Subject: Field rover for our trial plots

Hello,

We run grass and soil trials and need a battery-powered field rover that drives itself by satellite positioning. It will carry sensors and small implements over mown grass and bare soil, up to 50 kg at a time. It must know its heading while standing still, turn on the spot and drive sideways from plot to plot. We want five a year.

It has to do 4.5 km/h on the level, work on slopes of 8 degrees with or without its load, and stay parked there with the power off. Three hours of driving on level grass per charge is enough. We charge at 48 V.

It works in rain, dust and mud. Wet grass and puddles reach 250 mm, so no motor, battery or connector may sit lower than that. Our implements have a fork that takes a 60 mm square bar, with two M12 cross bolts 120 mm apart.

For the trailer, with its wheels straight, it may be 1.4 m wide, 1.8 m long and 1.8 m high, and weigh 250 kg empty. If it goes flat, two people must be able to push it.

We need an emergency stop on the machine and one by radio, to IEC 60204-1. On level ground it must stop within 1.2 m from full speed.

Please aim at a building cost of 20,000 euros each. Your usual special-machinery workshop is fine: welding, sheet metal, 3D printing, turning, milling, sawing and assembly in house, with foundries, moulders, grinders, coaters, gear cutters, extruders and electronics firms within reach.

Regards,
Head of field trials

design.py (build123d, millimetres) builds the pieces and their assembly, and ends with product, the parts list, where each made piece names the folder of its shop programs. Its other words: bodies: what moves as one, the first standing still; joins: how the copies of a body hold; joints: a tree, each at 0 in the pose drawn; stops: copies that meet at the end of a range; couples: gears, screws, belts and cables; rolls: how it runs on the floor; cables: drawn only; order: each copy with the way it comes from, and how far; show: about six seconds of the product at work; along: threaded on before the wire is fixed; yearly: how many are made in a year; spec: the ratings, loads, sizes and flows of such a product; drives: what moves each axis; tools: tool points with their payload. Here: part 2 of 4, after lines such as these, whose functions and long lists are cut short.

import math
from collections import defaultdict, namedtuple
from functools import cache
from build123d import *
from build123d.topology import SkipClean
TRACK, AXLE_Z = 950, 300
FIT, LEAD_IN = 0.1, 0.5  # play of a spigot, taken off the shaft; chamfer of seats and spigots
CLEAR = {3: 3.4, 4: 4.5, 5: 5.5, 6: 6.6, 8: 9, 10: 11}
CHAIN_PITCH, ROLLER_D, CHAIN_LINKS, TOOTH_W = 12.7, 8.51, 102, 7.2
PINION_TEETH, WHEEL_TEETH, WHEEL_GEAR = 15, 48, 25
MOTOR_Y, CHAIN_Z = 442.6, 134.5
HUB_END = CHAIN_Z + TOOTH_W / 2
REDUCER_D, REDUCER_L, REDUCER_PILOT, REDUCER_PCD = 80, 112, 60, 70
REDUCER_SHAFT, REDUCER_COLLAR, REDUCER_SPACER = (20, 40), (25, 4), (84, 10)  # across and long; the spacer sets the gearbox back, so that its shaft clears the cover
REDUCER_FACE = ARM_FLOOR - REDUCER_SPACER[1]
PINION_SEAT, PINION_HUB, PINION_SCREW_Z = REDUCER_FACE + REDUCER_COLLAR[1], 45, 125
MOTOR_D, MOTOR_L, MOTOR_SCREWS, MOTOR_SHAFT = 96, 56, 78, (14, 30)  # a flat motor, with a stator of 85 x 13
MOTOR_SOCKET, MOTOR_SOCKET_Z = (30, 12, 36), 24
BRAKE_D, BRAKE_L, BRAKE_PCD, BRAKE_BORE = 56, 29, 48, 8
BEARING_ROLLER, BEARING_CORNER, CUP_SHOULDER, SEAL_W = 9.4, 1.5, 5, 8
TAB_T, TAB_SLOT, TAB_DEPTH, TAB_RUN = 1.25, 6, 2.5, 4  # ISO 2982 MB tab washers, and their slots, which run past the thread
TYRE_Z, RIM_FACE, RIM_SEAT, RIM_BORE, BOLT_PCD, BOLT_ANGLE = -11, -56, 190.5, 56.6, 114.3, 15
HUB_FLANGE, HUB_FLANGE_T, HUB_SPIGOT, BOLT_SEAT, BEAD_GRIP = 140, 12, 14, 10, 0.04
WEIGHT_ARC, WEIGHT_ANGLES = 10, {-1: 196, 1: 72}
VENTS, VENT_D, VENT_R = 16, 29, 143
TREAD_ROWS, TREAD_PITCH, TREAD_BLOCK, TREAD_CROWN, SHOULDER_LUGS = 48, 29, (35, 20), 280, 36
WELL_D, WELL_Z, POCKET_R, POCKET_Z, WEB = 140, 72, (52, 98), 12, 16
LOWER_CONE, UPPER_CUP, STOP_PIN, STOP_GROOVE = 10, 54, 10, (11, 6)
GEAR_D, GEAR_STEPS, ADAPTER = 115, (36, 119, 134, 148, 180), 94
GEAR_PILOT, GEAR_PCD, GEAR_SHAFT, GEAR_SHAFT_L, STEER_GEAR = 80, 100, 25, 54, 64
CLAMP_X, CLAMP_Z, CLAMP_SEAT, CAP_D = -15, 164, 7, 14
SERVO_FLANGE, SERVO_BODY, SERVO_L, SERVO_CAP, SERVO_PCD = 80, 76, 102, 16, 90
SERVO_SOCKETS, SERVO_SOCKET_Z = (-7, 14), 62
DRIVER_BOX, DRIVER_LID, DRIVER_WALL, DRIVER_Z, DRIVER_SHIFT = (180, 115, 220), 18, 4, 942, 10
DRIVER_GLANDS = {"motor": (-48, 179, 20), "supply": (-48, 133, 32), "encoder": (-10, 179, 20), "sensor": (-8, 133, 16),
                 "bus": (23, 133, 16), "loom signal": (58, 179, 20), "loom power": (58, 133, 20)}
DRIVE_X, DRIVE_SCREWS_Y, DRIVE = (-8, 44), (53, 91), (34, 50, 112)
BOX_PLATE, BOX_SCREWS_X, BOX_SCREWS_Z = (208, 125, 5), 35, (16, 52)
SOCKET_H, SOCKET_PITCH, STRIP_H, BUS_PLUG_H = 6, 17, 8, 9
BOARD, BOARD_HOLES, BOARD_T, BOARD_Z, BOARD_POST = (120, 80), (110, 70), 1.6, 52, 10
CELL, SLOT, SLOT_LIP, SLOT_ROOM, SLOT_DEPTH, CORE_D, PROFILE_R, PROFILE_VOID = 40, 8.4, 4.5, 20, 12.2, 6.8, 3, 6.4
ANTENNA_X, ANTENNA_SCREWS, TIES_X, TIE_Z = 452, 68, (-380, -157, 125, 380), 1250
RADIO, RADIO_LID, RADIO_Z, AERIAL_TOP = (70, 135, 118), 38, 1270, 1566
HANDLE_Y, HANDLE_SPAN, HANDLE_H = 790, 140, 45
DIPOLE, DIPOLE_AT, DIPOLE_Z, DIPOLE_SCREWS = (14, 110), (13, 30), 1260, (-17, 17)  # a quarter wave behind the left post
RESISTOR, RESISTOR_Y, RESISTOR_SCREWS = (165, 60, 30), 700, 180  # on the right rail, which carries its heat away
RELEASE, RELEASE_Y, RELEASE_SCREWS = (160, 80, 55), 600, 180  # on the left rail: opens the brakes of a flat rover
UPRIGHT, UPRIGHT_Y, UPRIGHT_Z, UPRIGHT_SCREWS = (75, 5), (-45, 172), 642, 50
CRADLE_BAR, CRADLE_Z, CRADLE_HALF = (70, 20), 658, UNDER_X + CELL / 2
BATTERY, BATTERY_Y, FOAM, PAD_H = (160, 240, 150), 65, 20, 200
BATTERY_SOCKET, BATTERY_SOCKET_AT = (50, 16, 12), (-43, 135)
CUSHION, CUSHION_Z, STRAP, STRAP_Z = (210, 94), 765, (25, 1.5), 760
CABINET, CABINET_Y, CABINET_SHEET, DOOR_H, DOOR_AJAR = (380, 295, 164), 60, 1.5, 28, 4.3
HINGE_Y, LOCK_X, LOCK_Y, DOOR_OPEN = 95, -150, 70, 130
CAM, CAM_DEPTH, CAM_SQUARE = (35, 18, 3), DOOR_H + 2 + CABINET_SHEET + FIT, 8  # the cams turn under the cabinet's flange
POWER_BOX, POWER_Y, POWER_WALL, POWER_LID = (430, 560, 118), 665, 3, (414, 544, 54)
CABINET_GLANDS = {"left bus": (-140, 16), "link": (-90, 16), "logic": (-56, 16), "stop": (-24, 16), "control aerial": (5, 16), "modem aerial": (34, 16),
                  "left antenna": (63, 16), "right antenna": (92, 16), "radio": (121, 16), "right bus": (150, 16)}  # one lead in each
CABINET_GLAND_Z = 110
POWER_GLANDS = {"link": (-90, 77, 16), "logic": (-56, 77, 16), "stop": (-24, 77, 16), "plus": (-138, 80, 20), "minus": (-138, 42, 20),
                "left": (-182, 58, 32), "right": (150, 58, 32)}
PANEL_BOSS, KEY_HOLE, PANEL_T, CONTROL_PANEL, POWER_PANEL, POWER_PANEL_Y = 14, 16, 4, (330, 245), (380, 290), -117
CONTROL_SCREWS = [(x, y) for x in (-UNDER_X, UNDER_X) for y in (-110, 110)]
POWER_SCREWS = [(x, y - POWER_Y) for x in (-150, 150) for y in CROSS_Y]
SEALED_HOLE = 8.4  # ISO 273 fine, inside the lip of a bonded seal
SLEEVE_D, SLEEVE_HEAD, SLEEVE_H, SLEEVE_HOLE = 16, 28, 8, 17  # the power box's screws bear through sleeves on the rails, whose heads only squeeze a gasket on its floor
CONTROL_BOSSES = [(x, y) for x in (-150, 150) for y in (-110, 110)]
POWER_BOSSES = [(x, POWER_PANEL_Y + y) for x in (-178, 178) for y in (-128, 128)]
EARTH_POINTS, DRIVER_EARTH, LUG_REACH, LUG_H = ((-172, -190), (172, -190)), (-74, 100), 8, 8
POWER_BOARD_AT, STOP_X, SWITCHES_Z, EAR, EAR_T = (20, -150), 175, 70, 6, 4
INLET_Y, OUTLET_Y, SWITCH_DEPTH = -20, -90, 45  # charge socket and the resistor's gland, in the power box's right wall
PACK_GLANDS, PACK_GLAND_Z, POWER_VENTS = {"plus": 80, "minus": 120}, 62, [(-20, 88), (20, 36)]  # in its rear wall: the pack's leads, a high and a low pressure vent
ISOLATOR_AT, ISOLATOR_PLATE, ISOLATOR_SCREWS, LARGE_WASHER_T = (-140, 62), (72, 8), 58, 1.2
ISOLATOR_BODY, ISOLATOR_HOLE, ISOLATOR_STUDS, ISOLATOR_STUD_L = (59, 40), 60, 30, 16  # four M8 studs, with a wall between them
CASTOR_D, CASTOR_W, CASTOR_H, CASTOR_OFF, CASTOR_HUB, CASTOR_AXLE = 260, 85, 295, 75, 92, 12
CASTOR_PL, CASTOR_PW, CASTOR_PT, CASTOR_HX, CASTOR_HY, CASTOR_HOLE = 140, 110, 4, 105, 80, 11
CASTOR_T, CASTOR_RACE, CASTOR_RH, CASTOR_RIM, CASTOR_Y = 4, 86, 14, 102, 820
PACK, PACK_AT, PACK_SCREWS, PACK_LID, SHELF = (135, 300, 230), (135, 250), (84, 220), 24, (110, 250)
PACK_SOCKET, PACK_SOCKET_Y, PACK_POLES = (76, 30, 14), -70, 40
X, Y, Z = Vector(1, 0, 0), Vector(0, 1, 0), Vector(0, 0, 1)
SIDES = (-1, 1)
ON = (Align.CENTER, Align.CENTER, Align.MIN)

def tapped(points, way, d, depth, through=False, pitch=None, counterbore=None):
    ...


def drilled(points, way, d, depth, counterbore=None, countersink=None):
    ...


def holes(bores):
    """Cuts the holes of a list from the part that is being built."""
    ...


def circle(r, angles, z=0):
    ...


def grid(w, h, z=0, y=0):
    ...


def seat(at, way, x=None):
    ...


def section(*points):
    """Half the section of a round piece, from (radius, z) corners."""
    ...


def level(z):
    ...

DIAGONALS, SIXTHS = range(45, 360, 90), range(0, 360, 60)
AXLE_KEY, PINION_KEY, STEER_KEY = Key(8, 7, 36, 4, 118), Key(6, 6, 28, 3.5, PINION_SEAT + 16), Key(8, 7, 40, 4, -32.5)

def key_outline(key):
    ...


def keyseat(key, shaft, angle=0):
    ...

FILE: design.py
def make_end_pad():
    with BuildPart() as pad:
        with BuildSketch():
            Rectangle(2 * CRADLE_HALF, PAD_H, align=(Align.CENTER, Align.MIN))
            with Locations((0, PAD_H)):  # opening for the battery's leads
                RectangleRounded(160, 104, 10, mode=Mode.SUBTRACT)
            with Locations((0, 38)):
                with GridLocations(46, 0, 3, 1):
                    RegularPolygon(17, 3, rotation=-90, mode=Mode.SUBTRACT)
        extrude(amount=FOAM)
    return pad.part


def make_cushion():
    with BuildPart() as pad:
        with BuildSketch():
            RectangleRounded(*CUSHION, 8)
        extrude(amount=FOAM)
    return pad.part


# ---------------------------------------------------------------- wheel and drives, bought

def ring(outer, inner, low, high):
    return section((inner / 2, low), (outer / 2, low), (outer / 2, high), (inner / 2, high))


def disc(d, low, high):
    return ring(d, 0, low, high)


def pressing(points, thickness, radius):
    """The section of pressed sheet along a line of (radius, z) corners."""
    with BuildSketch(Plane.XZ) as shape:
        with BuildLine():
            FilletPolyline(*points, radius=radius)
            offset(amount=thickness / 2)
        make_face()
    return shape.sketch


RIM_EDGE = [(204.5, 88.5), (203.5, 79), (189, 77.5)]


def make_rim():
    well = [(189, -55), (170.5, -47), (170.5, -11), (182.5, 6), (182.5, 51), (189, 58)]
    dish = [(RIM_BORE / 2 - 3, -2), (70, -2), (82, -8), (97, -27), (112, -32), (125, -26), (160, -2), (167.5, 9), (167.5, 26)]
    with BuildPart() as rim:
        revolve(pressing([(r, TYRE_Z + z) for r, z in [(r, -z) for r, z in RIM_EDGE] + well + RIM_EDGE[::-1]], 3, 4), Axis.Z)
        revolve(pressing([(r, RIM_FACE + z) for r, z in dish], 4, 14), Axis.Z)
        with Locations((0, 0, RIM_FACE - BOLT_SEAT)):
            with PolarLocations(BOLT_PCD / 2, 4, BOLT_ANGLE):
                Cone(11, 16, BOLT_SEAT - 2, align=ON)
                Cylinder(6.5, 3 * BOLT_SEAT, mode=Mode.SUBTRACT)
        revolve(ring(RIM_BORE + 9, RIM_BORE, RIM_FACE - 10, RIM_FACE - 2), Axis.Z)
        with Locations((0, 0, RIM_FACE)):
            Cylinder(RIM_BORE / 2, 30, mode=Mode.SUBTRACT)
        with Locations(*[Rot(0, 0, 360 * (k + 0.2) / VENTS) * Location((VENT_R, 0, RIM_FACE - 14), (0, -34, 0)) for k in range(VENTS)]):
            Cylinder(VENT_D / 2, 14, mode=Mode.SUBTRACT)
        with Locations(Rot(0, 0, -20) * seat((181, 0, TYRE_Z - 52), (-0.4, 0, -1))):  # valve
            Cone(6, 4, 34, align=ON)
    return rim.part


def make_wheel_weight():
    """Clips over the rim's flange; the tyre's middle plane is z = 0."""
    with BuildPart() as weight:
        revolve(section((197, 83), (204, 83), (204, 85), (206.8, 85), (206.8, 91), (199, 92), (197, 90)), Axis.Z, WEIGHT_ARC)
        revolve(pressing(RIM_EDGE, 3, 4), Axis.Z, mode=Mode.SUBTRACT)
    return weight.part


def make_tyre():
    """Carcass with five rows of herringbone blocks and ribbed shoulder lugs; the middle plane is z = 0."""
    with BuildSketch(Plane.XZ) as carcass:
        with BuildLine():
            for s in SIDES:
                side = lambda *points: [(r, s * z) for r, z in points]
                ThreePointArc(*side((207, 84), (228, 90), (250, 91)))
                Polyline(*side((250, 91), (250, 89.5), (272, 85.5), (279.5, 77), (287, 44), (289, 15)))
                Polyline(*side((207, 84), (206, 77.4), (193, 75.8), (RIM_SEAT - BEAD_GRIP, 73), (RIM_SEAT - BEAD_GRIP, 62), (207, 68)))
                ThreePointArc(*side((207, 68), (245, 83), (274, 64)))
            Line((289, -15), (289, 15))
            ThreePointArc((274, -64), (281, 0), (274, 64))
        make_face()
    with BuildPart() as blocks:
        for k in range(-2, 3):
            crown = Rot(0, 0, 180 / TREAD_ROWS * (k % 2)) * Pos(AXLE_Z - TREAD_CROWN, 0, 0) * Rot(0, -math.degrees(k * TREAD_PITCH / TREAD_CROWN), 0)
            with BuildSketch(crown * Plane.YZ.offset(TREAD_CROWN).location):
                Rectangle(*TREAD_BLOCK, rotation=45 if k % 2 else -45)
            extrude(amount=-14)
    with BuildPart() as lugs:
        for s in SIDES:
            revolve(section(*[(r, s * z) for r, z in ((274, 78), (288, 78), (285, 84.5), (276, 88.5), (273, 81))]), Axis.Z, 6.6)
            for k in range(2):
                revolve(section(*[(r, s * z) for r, z in ((268, 83), (271.5, 83), (271.5, 89.5), (253, 92), (253, 87))]).rotate(Axis.Z, 3.9 * k), Axis.Z, 2.7)
    with BuildPart() as tyre:
        revolve(carcass.sketch.rotate(Axis.Z, 8.3), Axis.Z)
    tread = [Rot(0, 0, 360 * k / count) * solid for count, row in ((TREAD_ROWS, blocks), (SHOULDER_LUGS, lugs)) for solid in row.solids() for k in range(count)]
    with SkipClean():
        return tyre.part.fuse(*tread)


def make_wheel_bolt():
    with BuildPart() as bolt:
        revolve(section((0, -24), (5.2, -24), (6, -23), (6, 0), (10.5, 0), (11.5, 5), (11.5, 8), (0, 8)), Axis.Z)
        with BuildSketch(level(8)):
            RegularPolygon(19 / 2, 6, major_radius=False)
        extrude(amount=15)
    return bolt.part


def bearing_cup(b):
    """The cup's back lies on z = 0."""
    slope = math.tan(math.radians(b.angle))
    with BuildPart() as cup:
        Cylinder(b.od / 2, b.cup, align=ON)
        fillet(cup.edges().filter_by(GeomType.CIRCLE).sort_by(Axis.Z)[0], BEARING_CORNER)
        Cone(0.04 - b.apex * slope, 0.04 + (b.cup - b.apex) * slope, b.cup, align=ON, mode=Mode.SUBTRACT)
    return cup.part


def bearing_cone(b):
    """Inner ring with its rollers and cage; its back lies at z = the bearing's width."""
    half, roller = math.radians(b.angle - b.lean), BEARING_ROLLER
    slope, long, front = math.tan(math.radians(b.lean) - half), 0.68 * b.cone, b.width - b.cone
    low, high = b.width - 0.87 * b.cone, b.width - 0.19 * b.cone
    r_low, r_high = (low - b.apex) * slope + 0.05, (high - b.apex) * slope + 0.05
    cage, flare = (b.bore + b.od) / 4 + 0.2 * roller, 0.41 * b.cone * math.tan(math.radians(b.lean))
    with BuildPart() as cone:
        with Locations((0, 0, (low + high) / 2)):
            Cone(cage - flare, cage + flare, 0.82 * b.cone)
            Cone(cage - flare - 0.12 * roller, cage + flare - 0.12 * roller, 0.82 * b.cone, mode=Mode.SUBTRACT)
        with Locations(*[Rot(0, 0, 360 * k / b.rollers) * Pos(0, 0, b.apex) * Rot(0, b.lean, 0) * Pos(0, 0, b.reach) for k in range(b.rollers)]):
            Cone((b.reach - long / 2) * math.tan(half), (b.reach + long / 2) * math.tan(half), long)
        revolve(section((b.bore / 2, front), (r_low + 0.12 * roller, front), (r_low + 0.12 * roller, low), (r_low, low), (r_high, high),
                        (r_high + 0.35 * roller, high), (r_high + 0.35 * roller, b.width), (b.bore / 2, b.width)), Axis.Z)
        fillet(cone.edges().filter_by(GeomType.CIRCLE).group_by(Axis.Z)[-1].sort_by(SortBy.RADIUS)[0], BEARING_CORNER)
    return cone.part


def shaft_seal(shaft, bore):
    """DIN 3760 type A, its lip on the shaft."""
    r, out = shaft / 2, bore / 2
    with BuildPart() as seal:
        revolve(section((r + 1.5, 0), (out, 0), (out, SEAL_W), (out - 2, SEAL_W), (out - 2, 2), (r + 3.5, 2), (r + 2.5, 7), (r, 6)), Axis.Z)
    return seal.part


def bearing_nut(thread, outer, height):
    """ISO 2982 KM nut."""
    with BuildPart() as nut:
        revolve(section((thread / 2, 0), (outer / 2 - 4, 0), (outer / 2, 2), (outer / 2, height), (thread / 2, height)), Axis.Z)
        with PolarLocations(outer / 2, 4):
            Box(5, 6, 3 * height, mode=Mode.SUBTRACT)
    return nut.part


def tab_washer(thread, outer):
    """ISO 2982 MB washer under a nut of that size: its inner tab lies in the shaft's slot, and one tooth is bent up into the nut's."""
    r, tab = outer / 2, thread / 2 - TAB_DEPTH + 0.2
    with BuildPart() as washer:
        with BuildSketch():
            Circle(r - 4)
            with Locations(*[Rot(0, 0, 360 * k / 13) * Pos(r - 1.5, 0) for k in range(1, 13)]):
                Rectangle(7, 5)
            Circle(thread / 2 + 0.1, mode=Mode.SUBTRACT)
            with Locations((tab, 0)):
                Rectangle(r - 1 - tab, 5.6, align=(Align.MIN, Align.CENTER))
        extrude(amount=TAB_T)
        with Locations((r - 1 - TAB_T / 2, 0)):
            Box(TAB_T, 5.6, 7, align=ON)
    return washer.part


def pitch_radius(teeth):
    return CHAIN_PITCH / 2 / math.sin(math.pi / teeth)


def chain_pins():
    """Where the rollers lie: the wheel's sprocket is at the origin and the pinion above it."""
    big, small = pitch_radius(WHEEL_TEETH), pitch_radius(PINION_TEETH)
    a = math.asin((big - small) / MOTOR_Y)
    run, over = MOTOR_Y * math.cos(a) / CHAIN_PITCH, PINION_TEETH * (0.5 - a / math.pi)
    pins = []
    for s in range(CHAIN_LINKS):
        if s < run:
            pins.append(Vector(big * math.cos(a), big * math.sin(a)) + Vector(-math.sin(a), math.cos(a)) * s * CHAIN_PITCH)
        elif s < run + over:
            pins.append(Vector(0, MOTOR_Y) + Vector(small, 0).rotate(Axis.Z, math.degrees(a) + (s - run) * 360 / PINION_TEETH))
        elif s < 2 * run + over:
            pins.append(Vector(-small * math.cos(a), MOTOR_Y + small * math.sin(a)) - Vector(math.sin(a), math.cos(a)) * (s - run - over) * CHAIN_PITCH)
        else:
            pins.append(Vector(big, 0).rotate(Axis.Z, 180 - math.degrees(a) + (s - 2 * run - over) * 360 / WHEEL_TEETH))
    return pins


def make_chain():
    pins = chain_pins()
    across = [(b - a).normalized().cross(Z) for a, b in zip(pins[-1:] + pins[:-1], pins[1:] + pins[:1])]
    with BuildPart() as chain:
        with BuildSketch(level(-7.25), level(3.9)):  # the plates of each side as one band
            Polygon(*[tuple(p + n * 5.9)[:2] for p, n in zip(pins, across)], align=None)
            Polygon(*[tuple(p - n * 5.9)[:2] for p, n in zip(pins, across)], align=None, mode=Mode.SUBTRACT)
        extrude(amount=3.35)
        with Locations(*pins):
            Cylinder(ROLLER_D / 2, 7.8)
    return chain.part


def sprocket(teeth, middle, bore, hub, start, key, keyways=(0,), bores=()):
    """Finished-bore sprocket with its first keyway toward +x and its gaps under the chain's rollers."""
    r = pitch_radius(teeth)
    first = min(chain_pins(), key=lambda p: (round((p - middle).length, 2), p.X)) - middle
    with BuildPart() as wheel:
        with BuildSketch(level(CHAIN_Z - TOOTH_W / 2)):
            Circle(r + 3)
            with PolarLocations(r, teeth, math.degrees(math.atan2(first.Y, first.X))):
                Circle(0.51 * ROLLER_D, mode=Mode.SUBTRACT)
                Polygon((-2.2, -3.7), (4, -6.3), (4, 6.3), (-2.2, 3.7), align=None, mode=Mode.SUBTRACT)
        extrude(amount=TOOTH_W)
        revolve(disc(hub, start, HUB_END), Axis.Z)
        with BuildSketch(level(start)):
            Circle(bore / 2)
            for angle in keyways:
                Rectangle(bore / 2 + key.height - key.sunk + 0.3, key.width, angle, align=(Align.MIN, Align.CENTER))
        extrude(amount=HUB_END - start, mode=Mode.SUBTRACT)
        if bores:
            holes(bores)
    return wheel.part


def parallel_key(key):
    with BuildPart() as part:
        extrude(key_outline(key), key.height, dir=Z)
    return part.part


MOTOR_FACE = REDUCER_FACE - REDUCER_L
MOTOR_BACK = MOTOR_FACE - MOTOR_L
BRAKE_SCREWS = (90, 210, 330)
TAPS = {  # threads of the bought units
    "Wheel gearbox case": tapped(circle(REDUCER_PCD / 2, DIAGONALS, REDUCER_FACE), -Z, 6, 12) + tapped(grid(MOTOR_SCREWS, MOTOR_SCREWS, MOTOR_FACE), Z, 5, 10, True),
    "Pinion": tapped([(PINION_HUB / 2, 0, PINION_SCREW_Z)], -X, 6, 10, True),
    "Wheel motor stator": tapped(circle(BRAKE_PCD / 2, BRAKE_SCREWS, MOTOR_BACK), Z, 3, 9),
    "Steering gearbox flange": tapped(circle(GEAR_PCD / 2, range(0, 360, 90)), Z, 10, 18),
    "Steering gearbox adapter": tapped(circle(SERVO_PCD / 2, DIAGONALS, GEAR_STEPS[-1]), -Z, 5, 13),
    "Steering gearbox input": tapped([(CLAMP_X, 0.75, CLAMP_Z)], Y, 5, 20, True),
    "Driver box": [bore for x, z, d in DRIVER_GLANDS.values() for bore in tapped([(x, 0, z)], Y, d, DRIVER_WALL, True, 1.5)]
    + tapped([(x, DRIVER_WALL + BOARD_POST, BOARD_Z + z) for x, z, _ in grid(*BOARD_HOLES)], -Y, 3, 8)
    + tapped([(DRIVER_EARTH[0], DRIVER_WALL + BOARD_POST, DRIVER_EARTH[1])], -Y, 4, 7)
    + tapped([(x, DRIVER_BOX[1] - DRIVER_LID, z) for x, z, _ in grid(DRIVER_BOX[0] - 16, DRIVER_BOX[2] - 16, y=DRIVER_BOX[2] / 2)], -Y, 5, 14),
    "Servo drive": tapped([(0, y, 0) for y in DRIVE_SCREWS_Y], -Z, 5, 10),
    "Cabinet": [bore for x, d in CABINET_GLANDS.values() for bore in tapped([(x, CABINET[1] / 2, CABINET_GLAND_Z)], -Y, d, 5, True, 1.5)]
    + tapped([(*p, CABINET_SHEET + PANEL_BOSS) for p in CONTROL_BOSSES], -Z, 5, 11),
    "Cabinet door": tapped([(LOCK_X, s * LOCK_Y, CABINET[2] + 2 + DOOR_H) for s in SIDES], -Z, 22, 6, True, 1.5),
    "Lock insert": tapped([(0, 0, 0.1 - CAM_DEPTH - CAM[2])], Z, 6, 12),
    "Power box": [bore for x, z, d in POWER_GLANDS.values() for bore in tapped([(x, -POWER_BOX[1] / 2, z)], Y, d, 6, True, 1.5)]
    + tapped(grid(POWER_LID[0] - 18, POWER_LID[1] - 18, POWER_BOX[2]), -Z, 5, 14) + tapped([(*p, POWER_WALL + PANEL_BOSS) for p in POWER_BOSSES], -Z, 5, 11)
    + tapped([(POWER_BOX[0] / 2, OUTLET_Y, SWITCHES_Z)], -X, 16, 6, True, 1.5) + tapped([(x, POWER_BOX[1] / 2, PACK_GLAND_Z) for x in PACK_GLANDS.values()], -Y, 20, 6, True, 1.5)
    + tapped([(x, POWER_BOX[1] / 2, z) for x, z in POWER_VENTS], -Y, 12, 6, True, 1.5),
    "Rear battery": tapped(grid(*PACK_SCREWS), Z, 8, 18),
}


STAGE_D, STAGE_Z, STAGE_END = 60, MOTOR_FACE + REDUCER_L / 2, REDUCER_FACE - 18  # the gears' room, where the two stages meet, and where it ends


def make_wheel_gearbox_case():
    with BuildPart() as case:
        revolve(disc(REDUCER_D, MOTOR_FACE, REDUCER_FACE), Axis.Z)
        revolve(disc(REDUCER_PILOT - FIT, REDUCER_FACE, REDUCER_FACE + 3), Axis.Z)
        with BuildSketch(level(MOTOR_FACE)):
            RectangleRounded(MOTOR_D, MOTOR_D, 10)
        extrude(amount=10)
        revolve(disc(STAGE_D, MOTOR_FACE, STAGE_END), Axis.Z, mode=Mode.SUBTRACT)
        revolve(disc(REDUCER_COLLAR[0] + FIT, STAGE_END, PINION_SEAT), Axis.Z, mode=Mode.SUBTRACT)
        holes(TAPS["Wheel gearbox case"])
    return case.part


def make_wheel_gearbox_output():
    r, collar, stage, end = (REDUCER_SHAFT[0] - 0.02) / 2, REDUCER_COLLAR[0] / 2, STAGE_D / 2 - FIT, REDUCER_FACE + REDUCER_SHAFT[1]
    with BuildPart() as output:
        revolve(section((0, STAGE_Z), (stage, STAGE_Z), (stage, STAGE_END - FIT), (collar, STAGE_END - FIT), (collar, PINION_SEAT), (r, PINION_SEAT), (r, end - 1), (r - 1, end), (0, end)), Axis.Z)
        extrude(keyseat(PINION_KEY, REDUCER_SHAFT[0]), PINION_KEY.height, mode=Mode.SUBTRACT)
    return output.part


def make_wheel_gearbox_input():
    with BuildPart() as stage:
        revolve(ring(STAGE_D - 2 * FIT, MOTOR_SHAFT[0], MOTOR_FACE + 4, STAGE_Z - 2 * FIT), Axis.Z)
    return stage.part

def make_wheel_motor_stator():
    with BuildPart() as stator:
        revolve(disc(MOTOR_D, MOTOR_BACK, MOTOR_FACE - 10), Axis.Z)
        revolve(disc(STAGE_D - FIT, MOTOR_FACE, MOTOR_FACE + 3), Axis.Z)
        with BuildSketch(level(MOTOR_FACE - 10)):
            RectangleRounded(MOTOR_D + 2 * FIT, MOTOR_D + 2 * FIT, 10)
            with GridLocations(MOTOR_SCREWS, MOTOR_SCREWS, 2, 2):
                Circle(CLEAR[5] / 2, mode=Mode.SUBTRACT)
        extrude(amount=10)
        with Locations((0, MOTOR_D / 2 + 3, MOTOR_BACK + MOTOR_SOCKET_Z)):  # power and encoder sockets
            Box(*MOTOR_SOCKET)
        revolve(disc(MOTOR_SHAFT[0] + FIT, MOTOR_BACK, MOTOR_FACE + 3), Axis.Z, mode=Mode.SUBTRACT)
        revolve(disc(63, MOTOR_BACK + 24 - FIT, MOTOR_FACE - 16 + FIT), Axis.Z, mode=Mode.SUBTRACT)
        holes(TAPS["Wheel motor stator"])
    return stator.part


def make_wheel_motor_rotor():
    with BuildPart() as rotor:
        revolve(disc(MOTOR_SHAFT[0], MOTOR_BACK, MOTOR_FACE + MOTOR_SHAFT[1]), Axis.Z)
        revolve(disc(62, MOTOR_BACK + 24, MOTOR_FACE - 16), Axis.Z)
        revolve(disc(BRAKE_BORE, MOTOR_BACK - 16, MOTOR_BACK), Axis.Z)
    return rotor.part


def make_brake_body():
    with BuildPart() as body:
        revolve(section((8, MOTOR_BACK - BRAKE_L), (BRAKE_D / 2, MOTOR_BACK - BRAKE_L), (BRAKE_D / 2, MOTOR_BACK), (20.5, MOTOR_BACK), (20.5, MOTOR_BACK - 5.2), (8, MOTOR_BACK - 5.2)), Axis.Z)
        holes(drilled(circle(BRAKE_PCD / 2, BRAKE_SCREWS, MOTOR_BACK - BRAKE_L), Z, CLEAR[3], BRAKE_L))
    return body.part


def make_brake_disc():
    with BuildPart() as rotor:
        revolve(ring(40, BRAKE_BORE, MOTOR_BACK - 5.1, MOTOR_BACK - 0.1), Axis.Z)
        revolve(ring(14, BRAKE_BORE, MOTOR_BACK - 14, MOTOR_BACK - 0.1), Axis.Z)
    return rotor.part


def make_release_socket():
    """Its collar seats on z = 0; drawn with its screw cap on."""
    with BuildPart() as socket:
        revolve(section((0, -10), (6, -10), (6, 0), (7, 0), (7, 13), (6, 14), (0, 14)), Axis.Z)
        with BuildSketch():
            RegularPolygon(8, 6, major_radius=False)
        extrude(amount=4)
    return socket.part


def make_steering_gearbox_flange():
    r, pilot_r = GEAR_D / 2, (GEAR_PILOT - FIT) / 2
    with BuildPart() as flange:
        revolve(section((17.55, -4), (pilot_r, -4), (pilot_r, 0), (r - 1, 0), (r, 1), (r, GEAR_STEPS[0]), (17.55, GEAR_STEPS[0])), Axis.Z)
        holes(TAPS["Steering gearbox flange"])
    return flange.part


def make_steering_gearbox_ring():
    with BuildPart() as gear:
        revolve(ring(GEAR_D, 94, *GEAR_STEPS[:2]), Axis.Z)
        chamfer(gear.edges().filter_by(GeomType.CIRCLE).group_by(SortBy.RADIUS)[-1], 1)
    return gear.part


def make_steering_gearbox_adapter():
    _, low, shoulder, block, top = GEAR_STEPS
    with BuildPart() as adapter:
        revolve(section((0, low), (GEAR_D / 2, low), (GEAR_D / 2, shoulder), (GEAR_D / 2 - 3, shoulder + 3), (45, shoulder + 6), (45, block), (0, block)), Axis.Z)
        with BuildSketch(level(block)) as square:
            Rectangle(ADAPTER, ADAPTER)
            chamfer(square.vertices(), 6)
        extrude(amount=top - block)
        with Locations(seat((CLAMP_X, -ADAPTER / 2, CLAMP_Z), Y)):  # way in for the clamp screw
            Cylinder(CAP_D / 2 - 1, ADAPTER / 2, align=ON, mode=Mode.SUBTRACT)
        revolve(disc(46.2, low, top), Axis.Z, mode=Mode.SUBTRACT)
        revolve(disc(70, top - 4, top), Axis.Z, mode=Mode.SUBTRACT)
        holes(TAPS["Steering gearbox adapter"])
    return adapter.part


def make_steering_gearbox_output():
    r = (GEAR_SHAFT - 0.02) / 2
    with BuildPart() as output:
        revolve(section((0, -GEAR_SHAFT_L), (r - 1, -GEAR_SHAFT_L), (r, 1 - GEAR_SHAFT_L), (r, -5), (17.5, -5), (17.5, GEAR_STEPS[0] + 0.1), (46.9, GEAR_STEPS[0] + 0.1), (46.9, 77), (0, 77)), Axis.Z)
        extrude(keyseat(STEER_KEY, GEAR_SHAFT), STEER_KEY.height, mode=Mode.SUBTRACT)
    return output.part


def make_steering_gearbox_input():
    top = GEAR_STEPS[-1]
    with BuildPart() as stage:
        revolve(section((0, 77.2), (46.9, 77.2), (46.9, GEAR_STEPS[1] - 0.1), (23, GEAR_STEPS[1] - 0.1), (23, top - 6), (9.5, top - 6), (9.5, top - 37), (0, top - 37)), Axis.Z)
        with Locations((CLAMP_X, 0, top - 30)):  # slit
            Box(20, 1.5, 30, align=ON, mode=Mode.SUBTRACT)
        holes(TAPS["Steering gearbox input"] + drilled([(CLAMP_X, -25, CLAMP_Z)], Y, CLEAR[5], 25, counterbore=(9.5, 25 - CLAMP_SEAT)))
    return stage.part


def make_adapter_cap():
    with BuildPart() as cap:
        revolve(section((0, -6), (CAP_D / 2 - 1, -6), (CAP_D / 2 - 1, 0), (CAP_D / 2 + 1, 0), (CAP_D / 2, 1.5), (0, 1.5)), Axis.Z)
    return cap.part


def make_steering_motor_stator():
    with BuildPart() as stator:
        with BuildSketch() as flange:
            Rectangle(SERVO_FLANGE, SERVO_FLANGE)
            chamfer(flange.vertices(), 4)
            with PolarLocations(SERVO_PCD / 2, 4, 45):
                Circle(CLEAR[5] / 2, mode=Mode.SUBTRACT)
        extrude(amount=10)
        for low, high, side in ((10, SERVO_L - SERVO_CAP - 1, SERVO_BODY), (10, SERVO_L - 2, SERVO_BODY - 2), (SERVO_L - SERVO_CAP, SERVO_L, SERVO_BODY)):
            with BuildSketch(level(low)) as body:
                Rectangle(side, side)
                chamfer(body.vertices(), 13 - (SERVO_BODY - side) / 2)
                with PolarLocations(SERVO_PCD / 2, 4, 45):  # flutes over the screws
                    Circle(5.5, mode=Mode.SUBTRACT)
            extrude(amount=high - low)
        chamfer(stator.faces().sort_by(Axis.Z)[-1].edges().filter_by(GeomType.LINE).group_by(SortBy.LENGTH)[-1], 1.5)
        with Locations((0, 0, SERVO_L)):  # the end cap's sunk screws
            with PolarLocations(SERVO_PCD / 2 - 10, 4, 45):
                Cylinder(3, 6, mode=Mode.SUBTRACT)
                with Locations((0, 0, -3)):
                    Cylinder(2.3, 2.5, align=ON)
        with Locations(*[(x, SERVO_BODY / 2 + 6, SERVO_SOCKET_Z) for x in SERVO_SOCKETS]):  # power and encoder sockets
            Box(18, 14, 22)
        revolve(disc(70 - FIT, -3, 0), Axis.Z)
        revolve(disc(19.1, -3, SERVO_L - 8), Axis.Z, mode=Mode.SUBTRACT)
        revolve(disc(45, 13.9, SERVO_L - 27.9), Axis.Z, mode=Mode.SUBTRACT)
    return stator.part


def make_steering_motor_rotor():
    with BuildPart() as rotor:
        revolve(disc(19, -35, SERVO_L - 9), Axis.Z)
        revolve(disc(44, 14, SERVO_L - 28), Axis.Z)
    return rotor.part


# ---------------------------------------------------------------- enclosures and electrics, bought

DRIVER_CORNERS = grid(DRIVER_BOX[0] - 16, DRIVER_BOX[2] - 16, y=DRIVER_BOX[2] / 2)
UPRIGHT_PLANE = Plane.XZ  # sketches in x and z, whose normal points to the front


def make_driver_box():
    w, depth, h = DRIVER_BOX
    depth -= DRIVER_LID
    with BuildPart() as box:
        with BuildSketch(UPRIGHT_PLANE):
            RectangleRounded(w, h, 6, align=(Align.CENTER, Align.MIN))
        extrude(amount=-depth)
        with BuildSketch(UPRIGHT_PLANE.offset(-DRIVER_WALL)):
            with Locations((0, h / 2)):
                Rectangle(w - 2 * DRIVER_WALL, h - 2 * DRIVER_WALL)
            with Locations(*DRIVER_CORNERS):
                RectangleRounded(15, 15, 4, mode=Mode.SUBTRACT)
        extrude(amount=-depth, mode=Mode.SUBTRACT)
        with BuildSketch(UPRIGHT_PLANE.offset(-DRIVER_WALL)):
            with Locations(*grid(*BOARD_HOLES, y=BOARD_Z)):
                Circle(3.5)
            with Locations(DRIVER_EARTH):
                Circle(5)
        extrude(amount=-BOARD_POST)
        with BuildSketch(UPRIGHT_PLANE):  # cored corners and the line cast in the base
            with Locations(*DRIVER_CORNERS):
                Circle(4.5)
            with Locations(*grid(w - 16, h - 48, y=h / 2)):
                Circle(2.5)
        extrude(amount=-3, mode=Mode.SUBTRACT)
        with BuildSketch(UPRIGHT_PLANE):
            with Locations((0, h / 2)):
                RectangleRounded(w - 34, h - 34, 4)
                RectangleRounded(w - 37, h - 37, 2.5, mode=Mode.SUBTRACT)
            with Locations(*grid(w - 19, h - 62, y=h / 2)):  # it turns in under each corner's holes
                Rectangle(16, 1.5)
        extrude(amount=-0.6, mode=Mode.SUBTRACT)
        holes(TAPS["Driver box"] + drilled([(s * BOX_SCREWS_X, 0, z) for s in SIDES for z in BOX_SCREWS_Z], Y, CLEAR[5], DRIVER_WALL)
              + drilled([(x, y, h) for x in DRIVE_X for y in DRIVE_SCREWS_Y], -Z, CLEAR[5], DRIVER_WALL))
    return box.part


def make_driver_lid():
    w, depth, h = DRIVER_BOX
    with BuildPart() as lid:
        with BuildSketch(UPRIGHT_PLANE.offset(DRIVER_LID - depth)):
            RectangleRounded(w, h, 6, align=(Align.CENTER, Align.MIN))
        extrude(amount=-DRIVER_LID)
        fillet(lid.faces().sort_by(Axis.Y)[-1].edges(), 2)
        chamfer(lid.faces().sort_by(Axis.Y)[0].edges(), 0.8)
        with BuildSketch(UPRIGHT_PLANE.offset(DRIVER_LID - depth)):
            with Locations((0, h / 2)):
                Rectangle(w - 2 * DRIVER_WALL, h - 2 * DRIVER_WALL)
            with Locations(*DRIVER_CORNERS):
                RectangleRounded(15, 15, 4, mode=Mode.SUBTRACT)
        extrude(amount=DRIVER_WALL - DRIVER_LID, mode=Mode.SUBTRACT)
        holes(drilled([(x, depth, z) for x, z, _ in DRIVER_CORNERS], -Y, CLEAR[5], DRIVER_LID, counterbore=(9.5, 8)))
    return lid.part


DRIVE_Y = sum(DRIVE_SCREWS_Y) / 2


def make_servo_drive():
    """Hangs from z = 0 by its heat sink; all six sockets face down, into the free half of the box."""
    with BuildPart() as drive:
        with Locations((0, DRIVE_Y, -DRIVE[2] / 2)):
            Box(*DRIVE)
        with Locations((0, DRIVE_Y, -DRIVE[2] - SOCKET_H / 2)):
            with GridLocations(SOCKET_PITCH, SOCKET_PITCH, 2, 3):
                Box(14, 14, SOCKET_H)
        with Locations(*[(DRIVE[0] / 2, DRIVE_Y + y, -DRIVE[2] / 2 - 16) for y in range(-20, 21, 10)]):
            Box(8, 5, DRIVE[2], mode=Mode.SUBTRACT)
        holes(TAPS["Servo drive"])
    return drive.part


HINGE_AT = (CABINET[0] / 2 + 5, CABINET[2] + 1)  # x and z of the door's hinge
KNUCKLE = 18


def make_cabinet():
    w, d, h = CABINET
    t = CABINET_SHEET
    with BuildPart() as body:
        with BuildSketch():
            RectangleRounded(w, d, 3)
        extrude(amount=h)
        with BuildSketch(level(h)):  # the rim that the door seals on
            RectangleRounded(w - 24, d - 24, 3)
        extrude(amount=16)
        with Locations((0, 0, t)):
            Box(w - 2 * t, d - 2 * t, h - 2 * t, align=ON, mode=Mode.SUBTRACT)
            Box(w - 24 - 2 * t, d - 24 - 2 * t, 2 * h, align=ON, mode=Mode.SUBTRACT)
        with Locations(*[(*p, t) for p in CONTROL_BOSSES]):
            Cylinder(6, PANEL_BOSS, align=ON)
        with Locations((-94, 10.5 - d / 2, h)):  # the rim's earth tab and its rivet
            Box(28, 3, 14, align=ON)
        with Locations((11 - w / 2, -75, h + 9)):
            Cylinder(3, 2, rotation=(0, 90, 0))
        with Locations((0, d / 2 - 2.5, CABINET_GLAND_Z)):  # gland plate
            Box(w - 50, 5, 44)
        for s in SIDES:
            with Locations((HINGE_AT[0], s * (HINGE_Y + KNUCKLE / 2 + 0.15), HINGE_AT[1])):
                with Locations((-1.8, 0, -8)):
                    Box(7, KNUCKLE, 14)
                Cylinder(4.5, KNUCKLE, rotation=(90, 0, 0))
                Cylinder(2, KNUCKLE, rotation=(90, 0, 0), mode=Mode.SUBTRACT)
        holes(TAPS["Cabinet"] + drilled([(*p, 0) for p in CONTROL_SCREWS], Z, SEALED_HOLE, t))
    return body.part


def make_cabinet_door():
    w, d, h = CABINET
    t = CABINET_SHEET
    with BuildPart() as door:
        with BuildSketch(level(h + 2)):
            RectangleRounded(w, d, 3)
        extrude(amount=DOOR_H)
        fillet(door.faces().sort_by(Axis.Z)[-1].edges(), 2)
        with Locations((0, 0, h + 2)):
            Box(w - 2 * t, d - 2 * t, DOOR_H - t, align=ON, mode=Mode.SUBTRACT)
        with BuildSketch(level(h + 16)):  # foamed-in seal and the lock seats
            Rectangle(w - 14, d - 14)
            Rectangle(w - 36, d - 36, mode=Mode.SUBTRACT)
        extrude(amount=DOOR_H - 14 - t)
        with Locations(*[(LOCK_X, s * LOCK_Y, h + 2 + DOOR_H - 6) for s in SIDES]):
            Cylinder(15, 5, align=ON)
        for s in SIDES:
            with Locations((HINGE_AT[0], s * (HINGE_Y - KNUCKLE / 2 - 0.15), HINGE_AT[1])):
                with Locations((-1.8, 0, 9)):
                    Box(7, KNUCKLE, 14)
                Cylinder(4.5, KNUCKLE, rotation=(90, 0, 0))
                Cylinder(2.05, KNUCKLE, rotation=(90, 0, 0), mode=Mode.SUBTRACT)
        holes(TAPS["Cabinet door"])
    return door.part


def make_door_lock():
    with BuildPart() as lock:
        revolve(section((6.05, 0.1 - CAM_DEPTH), (9, 0.1 - CAM_DEPTH), (9, -20), (11, -20), (11, 0), (15, 0), (14, 4), (8.05, 4), (8.05, -2), (6.05, -2)), Axis.Z)
    return lock.part


def make_lock_insert():
    with BuildPart() as insert:
        revolve(section((0, -CAM_DEPTH), (6, -CAM_DEPTH), (6, -1.9), (8, -1.9), (8, 0), (3, 0), (3, 3), (0, 3)), Axis.Z)
        Box(13, 3, 3, align=ON)  # the double bit
        with Locations((0, 0, 0.1 - CAM_DEPTH - CAM[2])):
            Box(CAM_SQUARE, CAM_SQUARE, CAM[2], align=ON)
        holes(TAPS["Lock insert"])
    return insert.part


def make_lock_cam():
    """Points along +y while the door is open."""
    length, width, thickness = CAM
    with BuildPart() as cam:
        with BuildSketch(level(-CAM_DEPTH)):
            with Locations((0, -width / 2)):
                RectangleRounded(width, length + width / 2, 6, align=(Align.CENTER, Align.MIN))
            Rectangle(CAM_SQUARE + FIT, CAM_SQUARE + FIT, mode=Mode.SUBTRACT)
        extrude(amount=-thickness)
        chamfer(cam.faces().sort_by(Axis.Z)[-1].outer_wire().edges(), 1)  # leads in under the flange
    return cam.part


def make_power_box():
    w, d, h = POWER_BOX
    with BuildPart() as box:
        with BuildSketch():
            RectangleRounded(w, d, 10)
        extrude(amount=h)
        with BuildSketch(level(POWER_WALL)):
            RectangleRounded(w - 2 * POWER_WALL, d - 2 * POWER_WALL, 7)
        extrude(amount=h - POWER_WALL - 14, mode=Mode.SUBTRACT)
        with BuildSketch(level(h - 14)):
            RectangleRounded(POWER_LID[0] - 8, POWER_LID[1] - 8, 4)
            with GridLocations(POWER_LID[0] - 18, POWER_LID[1] - 18, 2, 2):
                Circle(7, mode=Mode.SUBTRACT)
        extrude(amount=14, mode=Mode.SUBTRACT)
        with Locations(*[(*p, POWER_WALL) for p in POWER_BOSSES]):
            Cylinder(9, PANEL_BOSS, align=ON)
        with Locations((0, 3 - d / 2, 62)):  # gland wall
            Box(w - 20, 6, 76)
        with Locations((w / 2 - 3, OUTLET_Y, SWITCHES_Z)):
            Cylinder(14, 6, rotation=(0, 90, 0))
        with Locations(*[(x, d / 2 - 3, z) for x, z in [(x, PACK_GLAND_Z) for x in PACK_GLANDS.values()] + POWER_VENTS]):
            Cylinder(15, 6, rotation=(90, 0, 0))
        for s in SIDES:  # moulded seats for latches on the left and hinges on the right; this lid is screwed down, since it covers live studs
            with BuildSketch(Plane.XZ.offset(s * 220)):
                Polygon((-w / 2, h - 22), (-w / 2, h + 2), (2 - w / 2, h + 2), (2 - w / 2, h + 20), (-w / 2 - 6, h + 20), (-w / 2 - 11, h + 8), (-w / 2 - 11, h - 14), align=None)
            extrude(amount=40, both=True)
            with Locations((w / 2 + 3, s * 240, h - 6)):
                Cylinder(6, 50, rotation=(90, 0, 0))
        holes(TAPS["Power box"] + drilled([(*p, 0) for p in POWER_SCREWS], Z, SLEEVE_HOLE, POWER_WALL)
              + drilled([(STOP_X, d / 2, SWITCHES_Z)], -Y, 22.3, POWER_WALL) + drilled([(w / 2, INLET_Y, SWITCHES_Z)], -X, 22.3, POWER_WALL)
              + drilled([(ISOLATOR_AT[0], d / 2, ISOLATOR_AT[1])], -Y, ISOLATOR_HOLE, POWER_WALL)
              + drilled([(ISOLATOR_AT[0] + x, d / 2, ISOLATOR_AT[1] + z) for x, z, _ in grid(ISOLATOR_SCREWS, ISOLATOR_SCREWS)], -Y, CLEAR[5], POWER_WALL))
    return box.part


def make_power_lid():
    w, d, h = POWER_LID
    with BuildPart() as lid:
        with BuildSketch():
            RectangleRounded(w + 8, d + 8, 10)
        extrude(amount=6)
        with BuildSketch():
            RectangleRounded(w, d, 8)
        extrude(amount=h, taper=2)
        fillet(lid.faces().sort_by(Axis.Z)[-1].edges(), 3)
        with BuildSketch():
            RectangleRounded(w - 10, d - 10, 4)
            with GridLocations(w - 18, d - 18, 2, 2):
                Circle(8, mode=Mode.SUBTRACT)
        extrude(amount=h - 3, mode=Mode.SUBTRACT)
        holes(drilled(grid(w - 18, d - 18, h), -Z, CLEAR[5], h, counterbore=(9.5, h - 10)))
    return lid.part


def device(unit):
    """A cased device with mounting ears and a terminal strip on top."""
    length, width, height = unit.size
    with BuildPart() as case:
        with BuildSketch():
            RectangleRounded(length, width, 3)
        extrude(amount=height)
        with BuildSketch():
            RectangleRounded(length + 4 * EAR, 2 * EAR + 2, 3)
            with GridLocations(length + 2 * EAR, 0, 2, 1):
                Circle(CLEAR[4] / 2, mode=Mode.SUBTRACT)
        extrude(amount=EAR_T)
        with Locations((0, 0, height)):
            Box(length - 10, 10, STRIP_H, align=ON)
    return case.part


def make_brake_resistor():
    """Its sole lies on z = 0, and its lead leaves at -x."""
    length, width, height = RESISTOR
    with BuildPart() as case:
        Box(*RESISTOR, align=ON)
        with Locations((0, 0, height)):
            with GridLocations(0, 8, 1, 7):
                Box(length, 4, 6, mode=Mode.SUBTRACT)
        with BuildSketch():
            RectangleRounded(RESISTOR_SCREWS + 16, width, 3)
            with GridLocations(RESISTOR_SCREWS, CELL, 2, 2):
                Circle(CLEAR[6] / 2, mode=Mode.SUBTRACT)
        extrude(amount=EAR_T)
    return case.part


def make_earth_lug():
    """Ring terminal whose barrel is bent up beside the screw."""
    with BuildPart() as lug:
        with BuildSketch():
            Circle(4.5)
            Rectangle(LUG_REACH, 5, align=(Align.MIN, Align.CENTER))
            Circle(4.3 / 2, mode=Mode.SUBTRACT)
        extrude(amount=1)
        with Locations((LUG_REACH, 0, 0)):
            Cylinder(3, LUG_H, align=ON)
    return lug.part


def panel_switch(head):
    """A 22 mm panel device: its collar seats on z = 0."""
    with BuildPart() as switch:
        revolve(section((0, -SWITCH_DEPTH), (10.5, -SWITCH_DEPTH), (10.5, -14), (11, -14), (11, 0), (15, 0), (15, 11), (9, 11), (9, 20), (0, 20)), Axis.Z)
        if head == "mushroom":
            revolve(section((0, 20), (20, 20), (20, 31), (14, 37), (0, 39)), Axis.Z)
        else:
            revolve(section((0, 11), (14, 11), (14, 22), (12, 24), (0, 24)), Axis.Z)
    return switch.part


def make_isolator():
    """Its flange seats on z = 0, and four screws keep it from turning."""
    (side, thickness), (d, depth) = ISOLATOR_PLATE, ISOLATOR_BODY
    with BuildPart() as switch:
        with BuildSketch():
            RectangleRounded(side, side, 7)
            with GridLocations(ISOLATOR_SCREWS, ISOLATOR_SCREWS, 2, 2):
                Circle(CLEAR[5] / 2, mode=Mode.SUBTRACT)
        extrude(amount=thickness)
        revolve(disc(d, -depth, 0), Axis.Z)
        revolve(section((0, thickness), (26, thickness), (24, thickness + 10), (0, thickness + 10)), Axis.Z)
        with BuildSketch(level(thickness + 10)):
            SlotOverall(46, 14)
        extrude(amount=16, taper=5)
        with BuildSketch(level(-depth)):
            with GridLocations(ISOLATOR_STUDS, ISOLATOR_STUDS, 2, 2):
                Circle(4)
            for angle in (0, 90):
                Rectangle(d - 2, 3, rotation=angle)
        extrude(amount=-ISOLATOR_STUD_L)
    return switch.part


def make_home_sensor():
    with BuildPart() as sensor:
        revolve(section((0, 0), (6, 0), (6, 42), (4, 50), (0, 50)), Axis.Z)
        with BuildSketch(level(POCKET_Z - STOP_GROOVE[1])):
            RegularPolygon(8, 6, major_radius=False)
        extrude(amount=4)
    return sensor.part


def make_antenna():
    with BuildPart() as puck:
        with BuildSketch():
            RectangleRounded(58, 60, 8)
        extrude(amount=23, taper=8)
        fillet(puck.faces().sort_by(Axis.Z)[-1].edges(), 2)
        with Locations(*[(x, -30, 2) for x in (-9, 9)]):  # two pockets in its front
            Box(14, 8, 7, align=ON, mode=Mode.SUBTRACT)
        with BuildSketch():
            RectangleRounded(ANTENNA_SCREWS + 14, 26, 6)
            with GridLocations(ANTENNA_SCREWS, 0, 2, 1):
                Circle(CLEAR[4] / 2, mode=Mode.SUBTRACT)
        extrude(amount=6)
    return puck.part


RADIO_SHIFT, RADIO_SCREWS, AERIAL_Y = 15, (-9, -40), 102


def make_radio_case():
    """Its back lies on y = 0, its underside on z = 0; the mounting tab is on the post's slot at x = 0."""
    w, d, h = RADIO
    with BuildPart() as case:
        with BuildSketch(UPRIGHT_PLANE):
            with Locations((RADIO_SHIFT, h / 2)):
                RectangleRounded(w, h, 5)
        extrude(amount=-d)
        with BuildSketch(UPRIGHT_PLANE):
            with Locations((0, -22)):
                RectangleRounded(24, 60, 5)
            with Locations(*[(0, z) for z in RADIO_SCREWS]):
                Circle(CLEAR[6] / 2, mode=Mode.SUBTRACT)
        extrude(amount=-6)
        with Locations((0, 0, TIE_Z - RADIO_Z)):  # the tab bridges the cable tie
            Box(30, 4, 6, mode=Mode.SUBTRACT)
        with Locations(*[(RADIO_SHIFT - w / 2, y, h - 12) for y in (42, 62)]):  # flutes in its side
            Box(3, 12, 24, mode=Mode.SUBTRACT)
        with Locations((RADIO_SHIFT - w / 2, 46, 74)):  # pressure vent
            Cylinder(2.5, 4, rotation=(0, 90, 0), mode=Mode.SUBTRACT)
        with Locations((RADIO_SHIFT - w / 2, d - 8, 6), (RADIO_SHIFT - w / 2, d - 8, 16)):  # pockets for the lid's catch
            Box(3, 6, 6, mode=Mode.SUBTRACT)
        with Locations((RADIO_SHIFT - 5, AERIAL_Y + 16, -20)):  # gland
            Cone(8, 11, 20, align=ON)
    return case.part


def make_radio_lid():
    w, d, h = RADIO
    with BuildPart() as lid:
        with BuildSketch(Plane.YZ.offset(RADIO_SHIFT - w / 2)):
            Polygon((d, 0), (d + 9, 0), (d + RADIO_LID, 34), (d + RADIO_LID, h - 4), (d + RADIO_LID - 6, h), (d, h), align=None)
        extrude(amount=w)
        chamfer(lid.faces().sort_by(Axis.Y)[-1].edges().filter_by(Axis.Z), 3)
    return lid.part


def make_aerial():
    top = AERIAL_TOP - RADIO_Z - RADIO[2]
    with BuildPart() as whip:
        revolve(section((0, 0), (7, 0), (7, 14), (5, 20), (5, 50), (3.8, 56), (3.8, top - 2), (2, top), (0, top)), Axis.Z)
    return whip.part


def make_control_aerial():
    """Its foot lies on y = 0, over the post's slot."""
    with BuildPart() as dipole:
        with BuildSketch(UPRIGHT_PLANE):
            RectangleRounded(20, 50, 4)
            with Locations(*[(0, z) for z in DIPOLE_SCREWS]):
                Circle(CLEAR[6] / 2, mode=Mode.SUBTRACT)
        extrude(amount=-EAR_T)
        with BuildSketch(level(-6)):
            Polygon((-8, 2), (8, 2), (DIPOLE_AT[0] + 6, DIPOLE_AT[1]), (DIPOLE_AT[0] - 6, DIPOLE_AT[1]), align=None)
        extrude(amount=12)
        with Locations((*DIPOLE_AT, -10)):
            Cylinder(DIPOLE[0] / 2, DIPOLE[1], align=ON)
        fillet(dipole.edges().sort_by(Axis.Z)[-1], 4)
    return dipole.part


def make_battery():
    with BuildPart() as pack:
        Box(*BATTERY, align=ON)
        fillet(pack.edges(), 8)
        with Locations((BATTERY_SOCKET_AT[0], (BATTERY[1] + BATTERY_SOCKET[1]) / 2, BATTERY_SOCKET_AT[1])):
            Box(*BATTERY_SOCKET)
    return pack.part


def make_rear_battery():
    w, length, h = PACK
    with BuildPart() as pack:
        with BuildSketch():
            RectangleRounded(w, length, 10)
        extrude(amount=h)
        fillet(pack.faces().sort_by(Axis.Z)[-1].edges(), 4)
        with BuildSketch(level(h - PACK_LID)):  # the lid's seam
            RectangleRounded(w + 2, length + 2, 11)
            RectangleRounded(w - 2, length - 2, 9, mode=Mode.SUBTRACT)
        extrude(amount=1.5, mode=Mode.SUBTRACT)
        with Locations((0, PACK_SOCKET_Y, h)):  # keyed sockets
            Box(*PACK_SOCKET, align=ON)
        with Locations((0, -PACK_SOCKET_Y, h)):  # pressure vent
            Cylinder(12, 6, align=ON)
        holes(TAPS["Rear battery"])
    return pack.part


def make_release_pack():
    """Its sole lies on z = 0; the leads are stowed under its lid."""
    length, width, height = RELEASE
    with BuildPart() as case:
        with BuildSketch():
            RectangleRounded(length, width, 6)
        extrude(amount=height)
        fillet(case.faces().sort_by(Axis.Z)[-1].edges(), 3)
        with BuildSketch():
            RectangleRounded(RELEASE_SCREWS + 16, 24, 3)
            with GridLocations(RELEASE_SCREWS, 0, 2, 1):
                Circle(CLEAR[6] / 2, mode=Mode.SUBTRACT)
        extrude(amount=EAR_T)
    return case.part


STRAP_FRONT = BATTERY_Y - BATTERY[1] / 2 - 2 * FOAM


def make_strap():
    side, front, back = CRADLE_HALF + UPRIGHT[1], UPRIGHT_Y[0] - UPRIGHT[0] / 2, UPRIGHT_Y[1] + UPRIGHT[0] / 2
    way = [(CUSHION[0] / 2, STRAP_FRONT), (side, front), (side, back)]
    with BuildPart() as strap:
        with BuildSketch():
            inside = Polygon(*way, *[(-x, y) for x, y in way[::-1]], align=None)
            offset(amount=STRAP[1])
            add(inside, mode=Mode.SUBTRACT)
        extrude(amount=STRAP[0] / 2, both=True)
        with Locations(Location((side + 6, front - 12, -4), (0, 28, 0))):  # the free end, knotted in a loop
            with BuildSketch(mode=Mode.PRIVATE) as loop:
                with Locations((42, 0)):
                    SlotOverall(84, 24)
                    SlotOverall(84 - 2 * STRAP[1], 24 - 2 * STRAP[1], mode=Mode.SUBTRACT)
            add(Solid.extrude(level(-STRAP[0] / 2) * loop.face(), Z * STRAP[0]))
        with BuildSketch(Plane.XZ.offset(-front + 1)):
            with Locations((side + 9, -12)):
                RectangleRounded(28, 50, 10, rotation=-15)
        extrude(amount=24)
        with Locations((side + 3, front - 0.5, 0)):
            Box(5, 6, STRAP[0])
        extrude(level(-3 * STRAP[0]) * inside, 6 * STRAP[0], mode=Mode.SUBTRACT)
    return strap.part


def make_buckle():
    with BuildPart() as buckle:
        with BuildSketch():
            RectangleRounded(30, 33, 3)
        extrude(amount=9)
        with Locations((0, 0, 9)):
            Box(22, 25, 5, mode=Mode.SUBTRACT)
        with Locations((2, 0, 6)):
            Box(14, 22, 4, align=ON)
    return buckle.part


def make_handle():
    """Bow handle standing on z = 0."""
    with BuildPart() as handle:
        with BuildSketch(Plane.XZ) as bow:
            Rectangle(HANDLE_SPAN + 28, HANDLE_H, align=(Align.CENTER, Align.MIN))
            Rectangle(HANDLE_SPAN - 28, HANDLE_H - 11, align=(Align.CENTER, Align.MIN), mode=Mode.SUBTRACT)
            fillet(bow.vertices().group_by(Axis.Y)[-1], 22)
            fillet(bow.vertices().filter_by_position(Axis.Y, HANDLE_H - 11.1, HANDLE_H - 10.9), 12)
        extrude(amount=13, both=True)
        fillet([e for e in handle.edges() if abs(abs(e.center().Y) - 13) < 0.01 and e.center().Z > 1], 4)
        holes(drilled([(s * HANDLE_SPAN / 2, 0, HANDLE_H) for s in SIDES], -Z, CLEAR[8], HANDLE_H, counterbore=(14, HANDLE_H - 10)))
    return handle.part


def make_cable_tie():
    """Drawn tight round the 40 x 80 profile."""
    with BuildPart() as tie:
        with BuildSketch():
            RectangleRounded(CELL + 3, 2 * CELL + 3, PROFILE_R + 1.5)
            with Locations((0, CELL + 4)):
                Rectangle(8, 6)
            RectangleRounded(CELL, 2 * CELL, PROFILE_R, mode=Mode.SUBTRACT)
        extrude(amount=2.4, both=True)
    return tie.part


# ---------------------------------------------------------------- castor, bought; its plate's top is z = 0 and it trails toward -x

def make_castor_plate():
    with BuildPart() as plate:
        with Locations((0, 0, -CASTOR_PT / 2)):
            Box(CASTOR_PL, CASTOR_PW, CASTOR_PT)
        fillet(plate.edges().filter_by(Axis.Z), 2.5 * CASTOR_PT)
        with GridLocations(CASTOR_HX, CASTOR_HY, 2, 2):
            Hole(CASTOR_HOLE / 2)
        with Locations((0, 0, -CASTOR_PT)):  # upper ball race
            Cone(0.36 * CASTOR_RACE, 0.46 * CASTOR_RACE, 0.45 * CASTOR_RH, rotation=(180, 0, 0), align=ON)
        floor = CASTOR_PT + CASTOR_RH + CASTOR_T
        with Locations((0, 0, -floor - 0.2)):  # king pin, riveted under the fork
            Cylinder(CASTOR_AXLE / 2 + 1, floor + 0.2 - CASTOR_PT, align=ON)
        with Locations((0, 0, -floor - 0.2)):
            Cone(0.8 * CASTOR_AXLE + 1, 0.6 * CASTOR_AXLE, 0.3 * CASTOR_AXLE, rotation=(180, 0, 0), align=ON)
        Cylinder(0.8 * CASTOR_AXLE, CASTOR_PT, mode=Mode.SUBTRACT)  # the pin's head lies sunk in the plate
    return plate.part


def make_castor_fork():
    top, axle = -CASTOR_PT - CASTOR_RH, CASTOR_D / 2 - CASTOR_H
    with BuildPart() as fork:
        with BuildSketch(Plane.YZ):  # bent sheet: a crown and two legs
            with Locations((0, top - CASTOR_H)):
                RectangleRounded(CASTOR_HUB + 2 * CASTOR_T, 2 * CASTOR_H, 2.5 * CASTOR_T)
                RectangleRounded(CASTOR_HUB, 2 * CASTOR_H - 2 * CASTOR_T, 1.5 * CASTOR_T, mode=Mode.SUBTRACT)
        extrude(amount=2 * CASTOR_D, both=True)
        with BuildSketch(Plane.XZ):  # outline from the side
            with Locations((-CASTOR_OFF, axle)):
                Circle(1.3 * CASTOR_AXLE)
            with Locations((0, top - CASTOR_RH / 2)):
                Rectangle(CASTOR_RACE, CASTOR_RH)
            make_hull()
        extrude(amount=CASTOR_D, both=True, mode=Mode.INTERSECT)
        with Locations((0, 0, top)):  # lower ball race
            Cone(CASTOR_RACE / 2, 0.46 * CASTOR_RACE, 0.5 * CASTOR_RH, align=ON)
        with Locations((0, 0, top)):
            Cylinder(CASTOR_AXLE / 2 + 1.1, 3 * CASTOR_RH, mode=Mode.SUBTRACT)
        with Locations(Location((-CASTOR_OFF, 0, axle), (90, 0, 0))):
            Cylinder(CASTOR_AXLE / 2, CASTOR_HUB + 2 * CASTOR_T + 1.6 * CASTOR_AXLE)
        for side in (-1, 1):  # bolt head and nut
            with BuildSketch(Plane((-CASTOR_OFF, side * (CASTOR_HUB / 2 + CASTOR_T), axle), (1, 0, 0), (0, side, 0))):
                RegularPolygon(0.8 * CASTOR_AXLE, 6, major_radius=False)
            extrude(amount=0.65 * CASTOR_AXLE)
    return fork.part


CASTOR_HUB_FRAME = Location((-CASTOR_OFF, 0, CASTOR_D / 2 - CASTOR_H), (90, 0, 0))


def make_castor_wheel():
    """The ribbed tyre, with its tube."""
    r, bead, half = CASTOR_D / 2, CASTOR_RIM / 2, CASTOR_W / 2
    with BuildSketch(Plane.XZ) as carcass:
        with Locations(((r + bead) / 2, 0)):
            RectangleRounded(r - bead, CASTOR_W, 28)
            RectangleRounded(r - bead - 14, CASTOR_W - 12, 22, mode=Mode.SUBTRACT)
        with Locations(*[(r, s * z) for s in SIDES for z in (7, half / 2)]):
            Rectangle(7, 4, mode=Mode.SUBTRACT)
    with BuildPart() as tyre:
        revolve(CASTOR_HUB_FRAME * carcass.sketch, CASTOR_HUB_FRAME.z_axis)
    return tyre.part


def make_castor_rim():
    bore, bead, hub = CASTOR_AXLE / 2 + 0.1, CASTOR_RIM / 2, CASTOR_HUB / 2 - 0.2
    half = [(bore, hub), (18, hub), (18, 2), (bead - 5, 2), (bead - 3, 22), (bead + 6, 38), (bead + 9, 37), (bead, 20)]
    with BuildPart() as rim:
        revolve(CASTOR_HUB_FRAME * section(*half, *[(r, -z) for r, z in half[::-1]]), CASTOR_HUB_FRAME.z_axis)
    return rim.part


# ---------------------------------------------------------------- standard parts; a screw bears on z = 0 and points to -z

CAP_HEAD = {3: 5.5, 4: 7, 5: 8.5, 6: 10, 8: 13, 10: 16}
BUTTON_HEAD = {4: (7.6, 2.2), 6: (10.5, 3.3), 8: (14, 4.4)}
KEY_SIZE = {3: 2.5, 4: 3, 5: 4, 6: 5, 8: 6, 10: 8}


def screw(standard, d, length):
    r = d / 2
    if standard == "ISO4762":
        top, head = d, [(r, 0), (CAP_HEAD[d] / 2, 0), (CAP_HEAD[d] / 2, 0.9 * d), (CAP_HEAD[d] / 2 - 0.08 * d, d)]
    elif standard == "ISO7380":
        across, top = BUTTON_HEAD[d]
        head = [(r, 0), (across / 2, 0), (across / 2, 0.15 * top), (0.45 * across, 0.45 * top), (0.35 * across, 0.8 * top), (0.23 * across, top)]
    elif standard == "ISO10642":
        top, head = 0, [(r, -0.62 * d), (1.12 * d, 0)]
    else:
        top, head = 0, [(r, 0)]
    with BuildPart() as part:
        revolve(section((0, -length), (r - 0.1 * d, -length), (r, 0.1 * d - length), *head, (0, top)), Axis.Z)
        with BuildSketch(level(top)):
            RegularPolygon(KEY_SIZE[d] / 2 * (1 if standard == "ISO4762" else 0.8), 6, major_radius=False)
        extrude(amount=-0.45 * d, mode=Mode.SUBTRACT)
    return part.part


def sleeve(outer, inner, length):
    with BuildPart() as part:
        revolve(ring(outer, inner, 0, length), Axis.Z)
    return part.part


def dowel(d, length):
    with BuildPart() as pin:
        Cylinder(d / 2, length, align=ON)
        chamfer(pin.edges().filter_by(GeomType.CIRCLE), 0.1 * d)
    return pin.part


def nut(d, flats, height):
    with BuildPart() as part:
        with BuildSketch():
            RegularPolygon(flats / 2, 6, major_radius=False)
            Circle(d / 2, mode=Mode.SUBTRACT)
        extrude(amount=height)
    return part.part


def make_standoff():
    with BuildPart() as post:
        add(nut(3, 5.5, BOARD_POST))
        revolve(disc(3, -5, 2), Axis.Z)
    return post.part

def slot_nut(d):
    """Bears under the lips on z = 0; the slot runs along x."""
    half = [(3.9, 1.2), (3.9, 0), (6.75, 0), (6.75, -4), (4.35, -6.4)]
    with BuildPart() as part:
        with BuildSketch(Plane.YZ):
            Polygon(*half[::-1], *[(-y, z) for y, z in half], align=None)
        extrude(amount=11, both=True)
        if d > 7.8:
            Box(9, 9, 3, align=ON, mode=Mode.SUBTRACT)
        Hole(d / 2)
    return part.part


GLANDS = {16: (20, 24, 8), 20: (24, 28, 11), 32: (40, 36, 20)}  # across flats, height, bore of the seal


def gland(d):
    flats, height, cable = GLANDS[d]
    with BuildPart() as part:
        revolve(section((cable / 2, -8), (d / 2, -8), (d / 2, 0), (0.47 * flats, 0), (0.47 * flats, 0.8 * height), (0.4 * flats, 0.93 * height), (cable / 2 + 1, height), (cable / 2, height)), Axis.Z)
        for low, high in ((0, 0.22 * height), (0.42 * height, 0.72 * height)):
            with BuildSketch(level(low)):
                RegularPolygon(flats / 2, 6, major_radius=False)
                Circle(cable / 2, mode=Mode.SUBTRACT)
            extrude(amount=high - low)
    return part.part


SADDLE, SADDLE_SCREWS = (14, 32, 12), 23


def make_loom_gland():
    """An M20 gland with a saddle, which two screws draw down on the cable's sheath."""
    _, height, cable = GLANDS[20]
    with BuildPart() as part:
        add(gland(20))
        with BuildSketch(level(height - 1)):
            RectangleRounded(*SADDLE[:2], 3)
            Circle(cable / 2 + 3)
            Circle(cable / 2, mode=Mode.SUBTRACT)
        extrude(amount=SADDLE[2])
        with Locations(*[(0, s * SADDLE_SCREWS / 2, height - 1 + SADDLE[2] / 2) for s in SIDES]):
            Cylinder(3, SADDLE[0] + 5, rotation=(0, 90, 0))
    return part.part


def plug(d, flats, socket):
    with BuildPart() as part:
        revolve(disc(d, -9, 0), Axis.Z)
        with BuildSketch():
            RegularPolygon(flats / 2, 6, major_radius=False)
        extrude(amount=6)
        revolve(disc(flats + 2, 0, 1.5), Axis.Z)
        if socket:
            with BuildSketch(level(6)):
                RegularPolygon(socket / 2, 6, major_radius=False)
            extrude(amount=-6, mode=Mode.SUBTRACT)
    return part.part


def make_breather():
    with BuildPart() as vent:
        revolve(section((0, -9), (6, -9), (6, 0), (9, 0), (9, 3), (12, 3), (12, 9), (10, 11), (0, 11)), Axis.Z)
        with Locations((0, 0, 11)):  # the openings over its membrane
            with PolarLocations(5.5, 8):
                Hole(0.9, 2)
    return vent.part


# ---------------------------------------------------------------- where each copy goes, in the order of assembly

PLACES, BODIES = defaultdict(list), defaultdict(list)
JOINS, ORDER, JOINTS, COUPLES, DRIVES, CABLES = [], [], [], [], [], []
BODIES["frame"] = []


def fit(piece, body, *places):
    """Records copies of a piece and gives their names."""
    names = [f"{piece}-{len(PLACES[piece]) + k + 1}" for k in range(len(places))]
    PLACES[piece] += places
    BODIES[body] += names
    return names


def place_of(name):
    piece, _, number = name.rpartition("-")
    return PLACES[piece][int(number) - 1]


def listed(v):
    return [round(c, 3) + 0.0 for c in v]
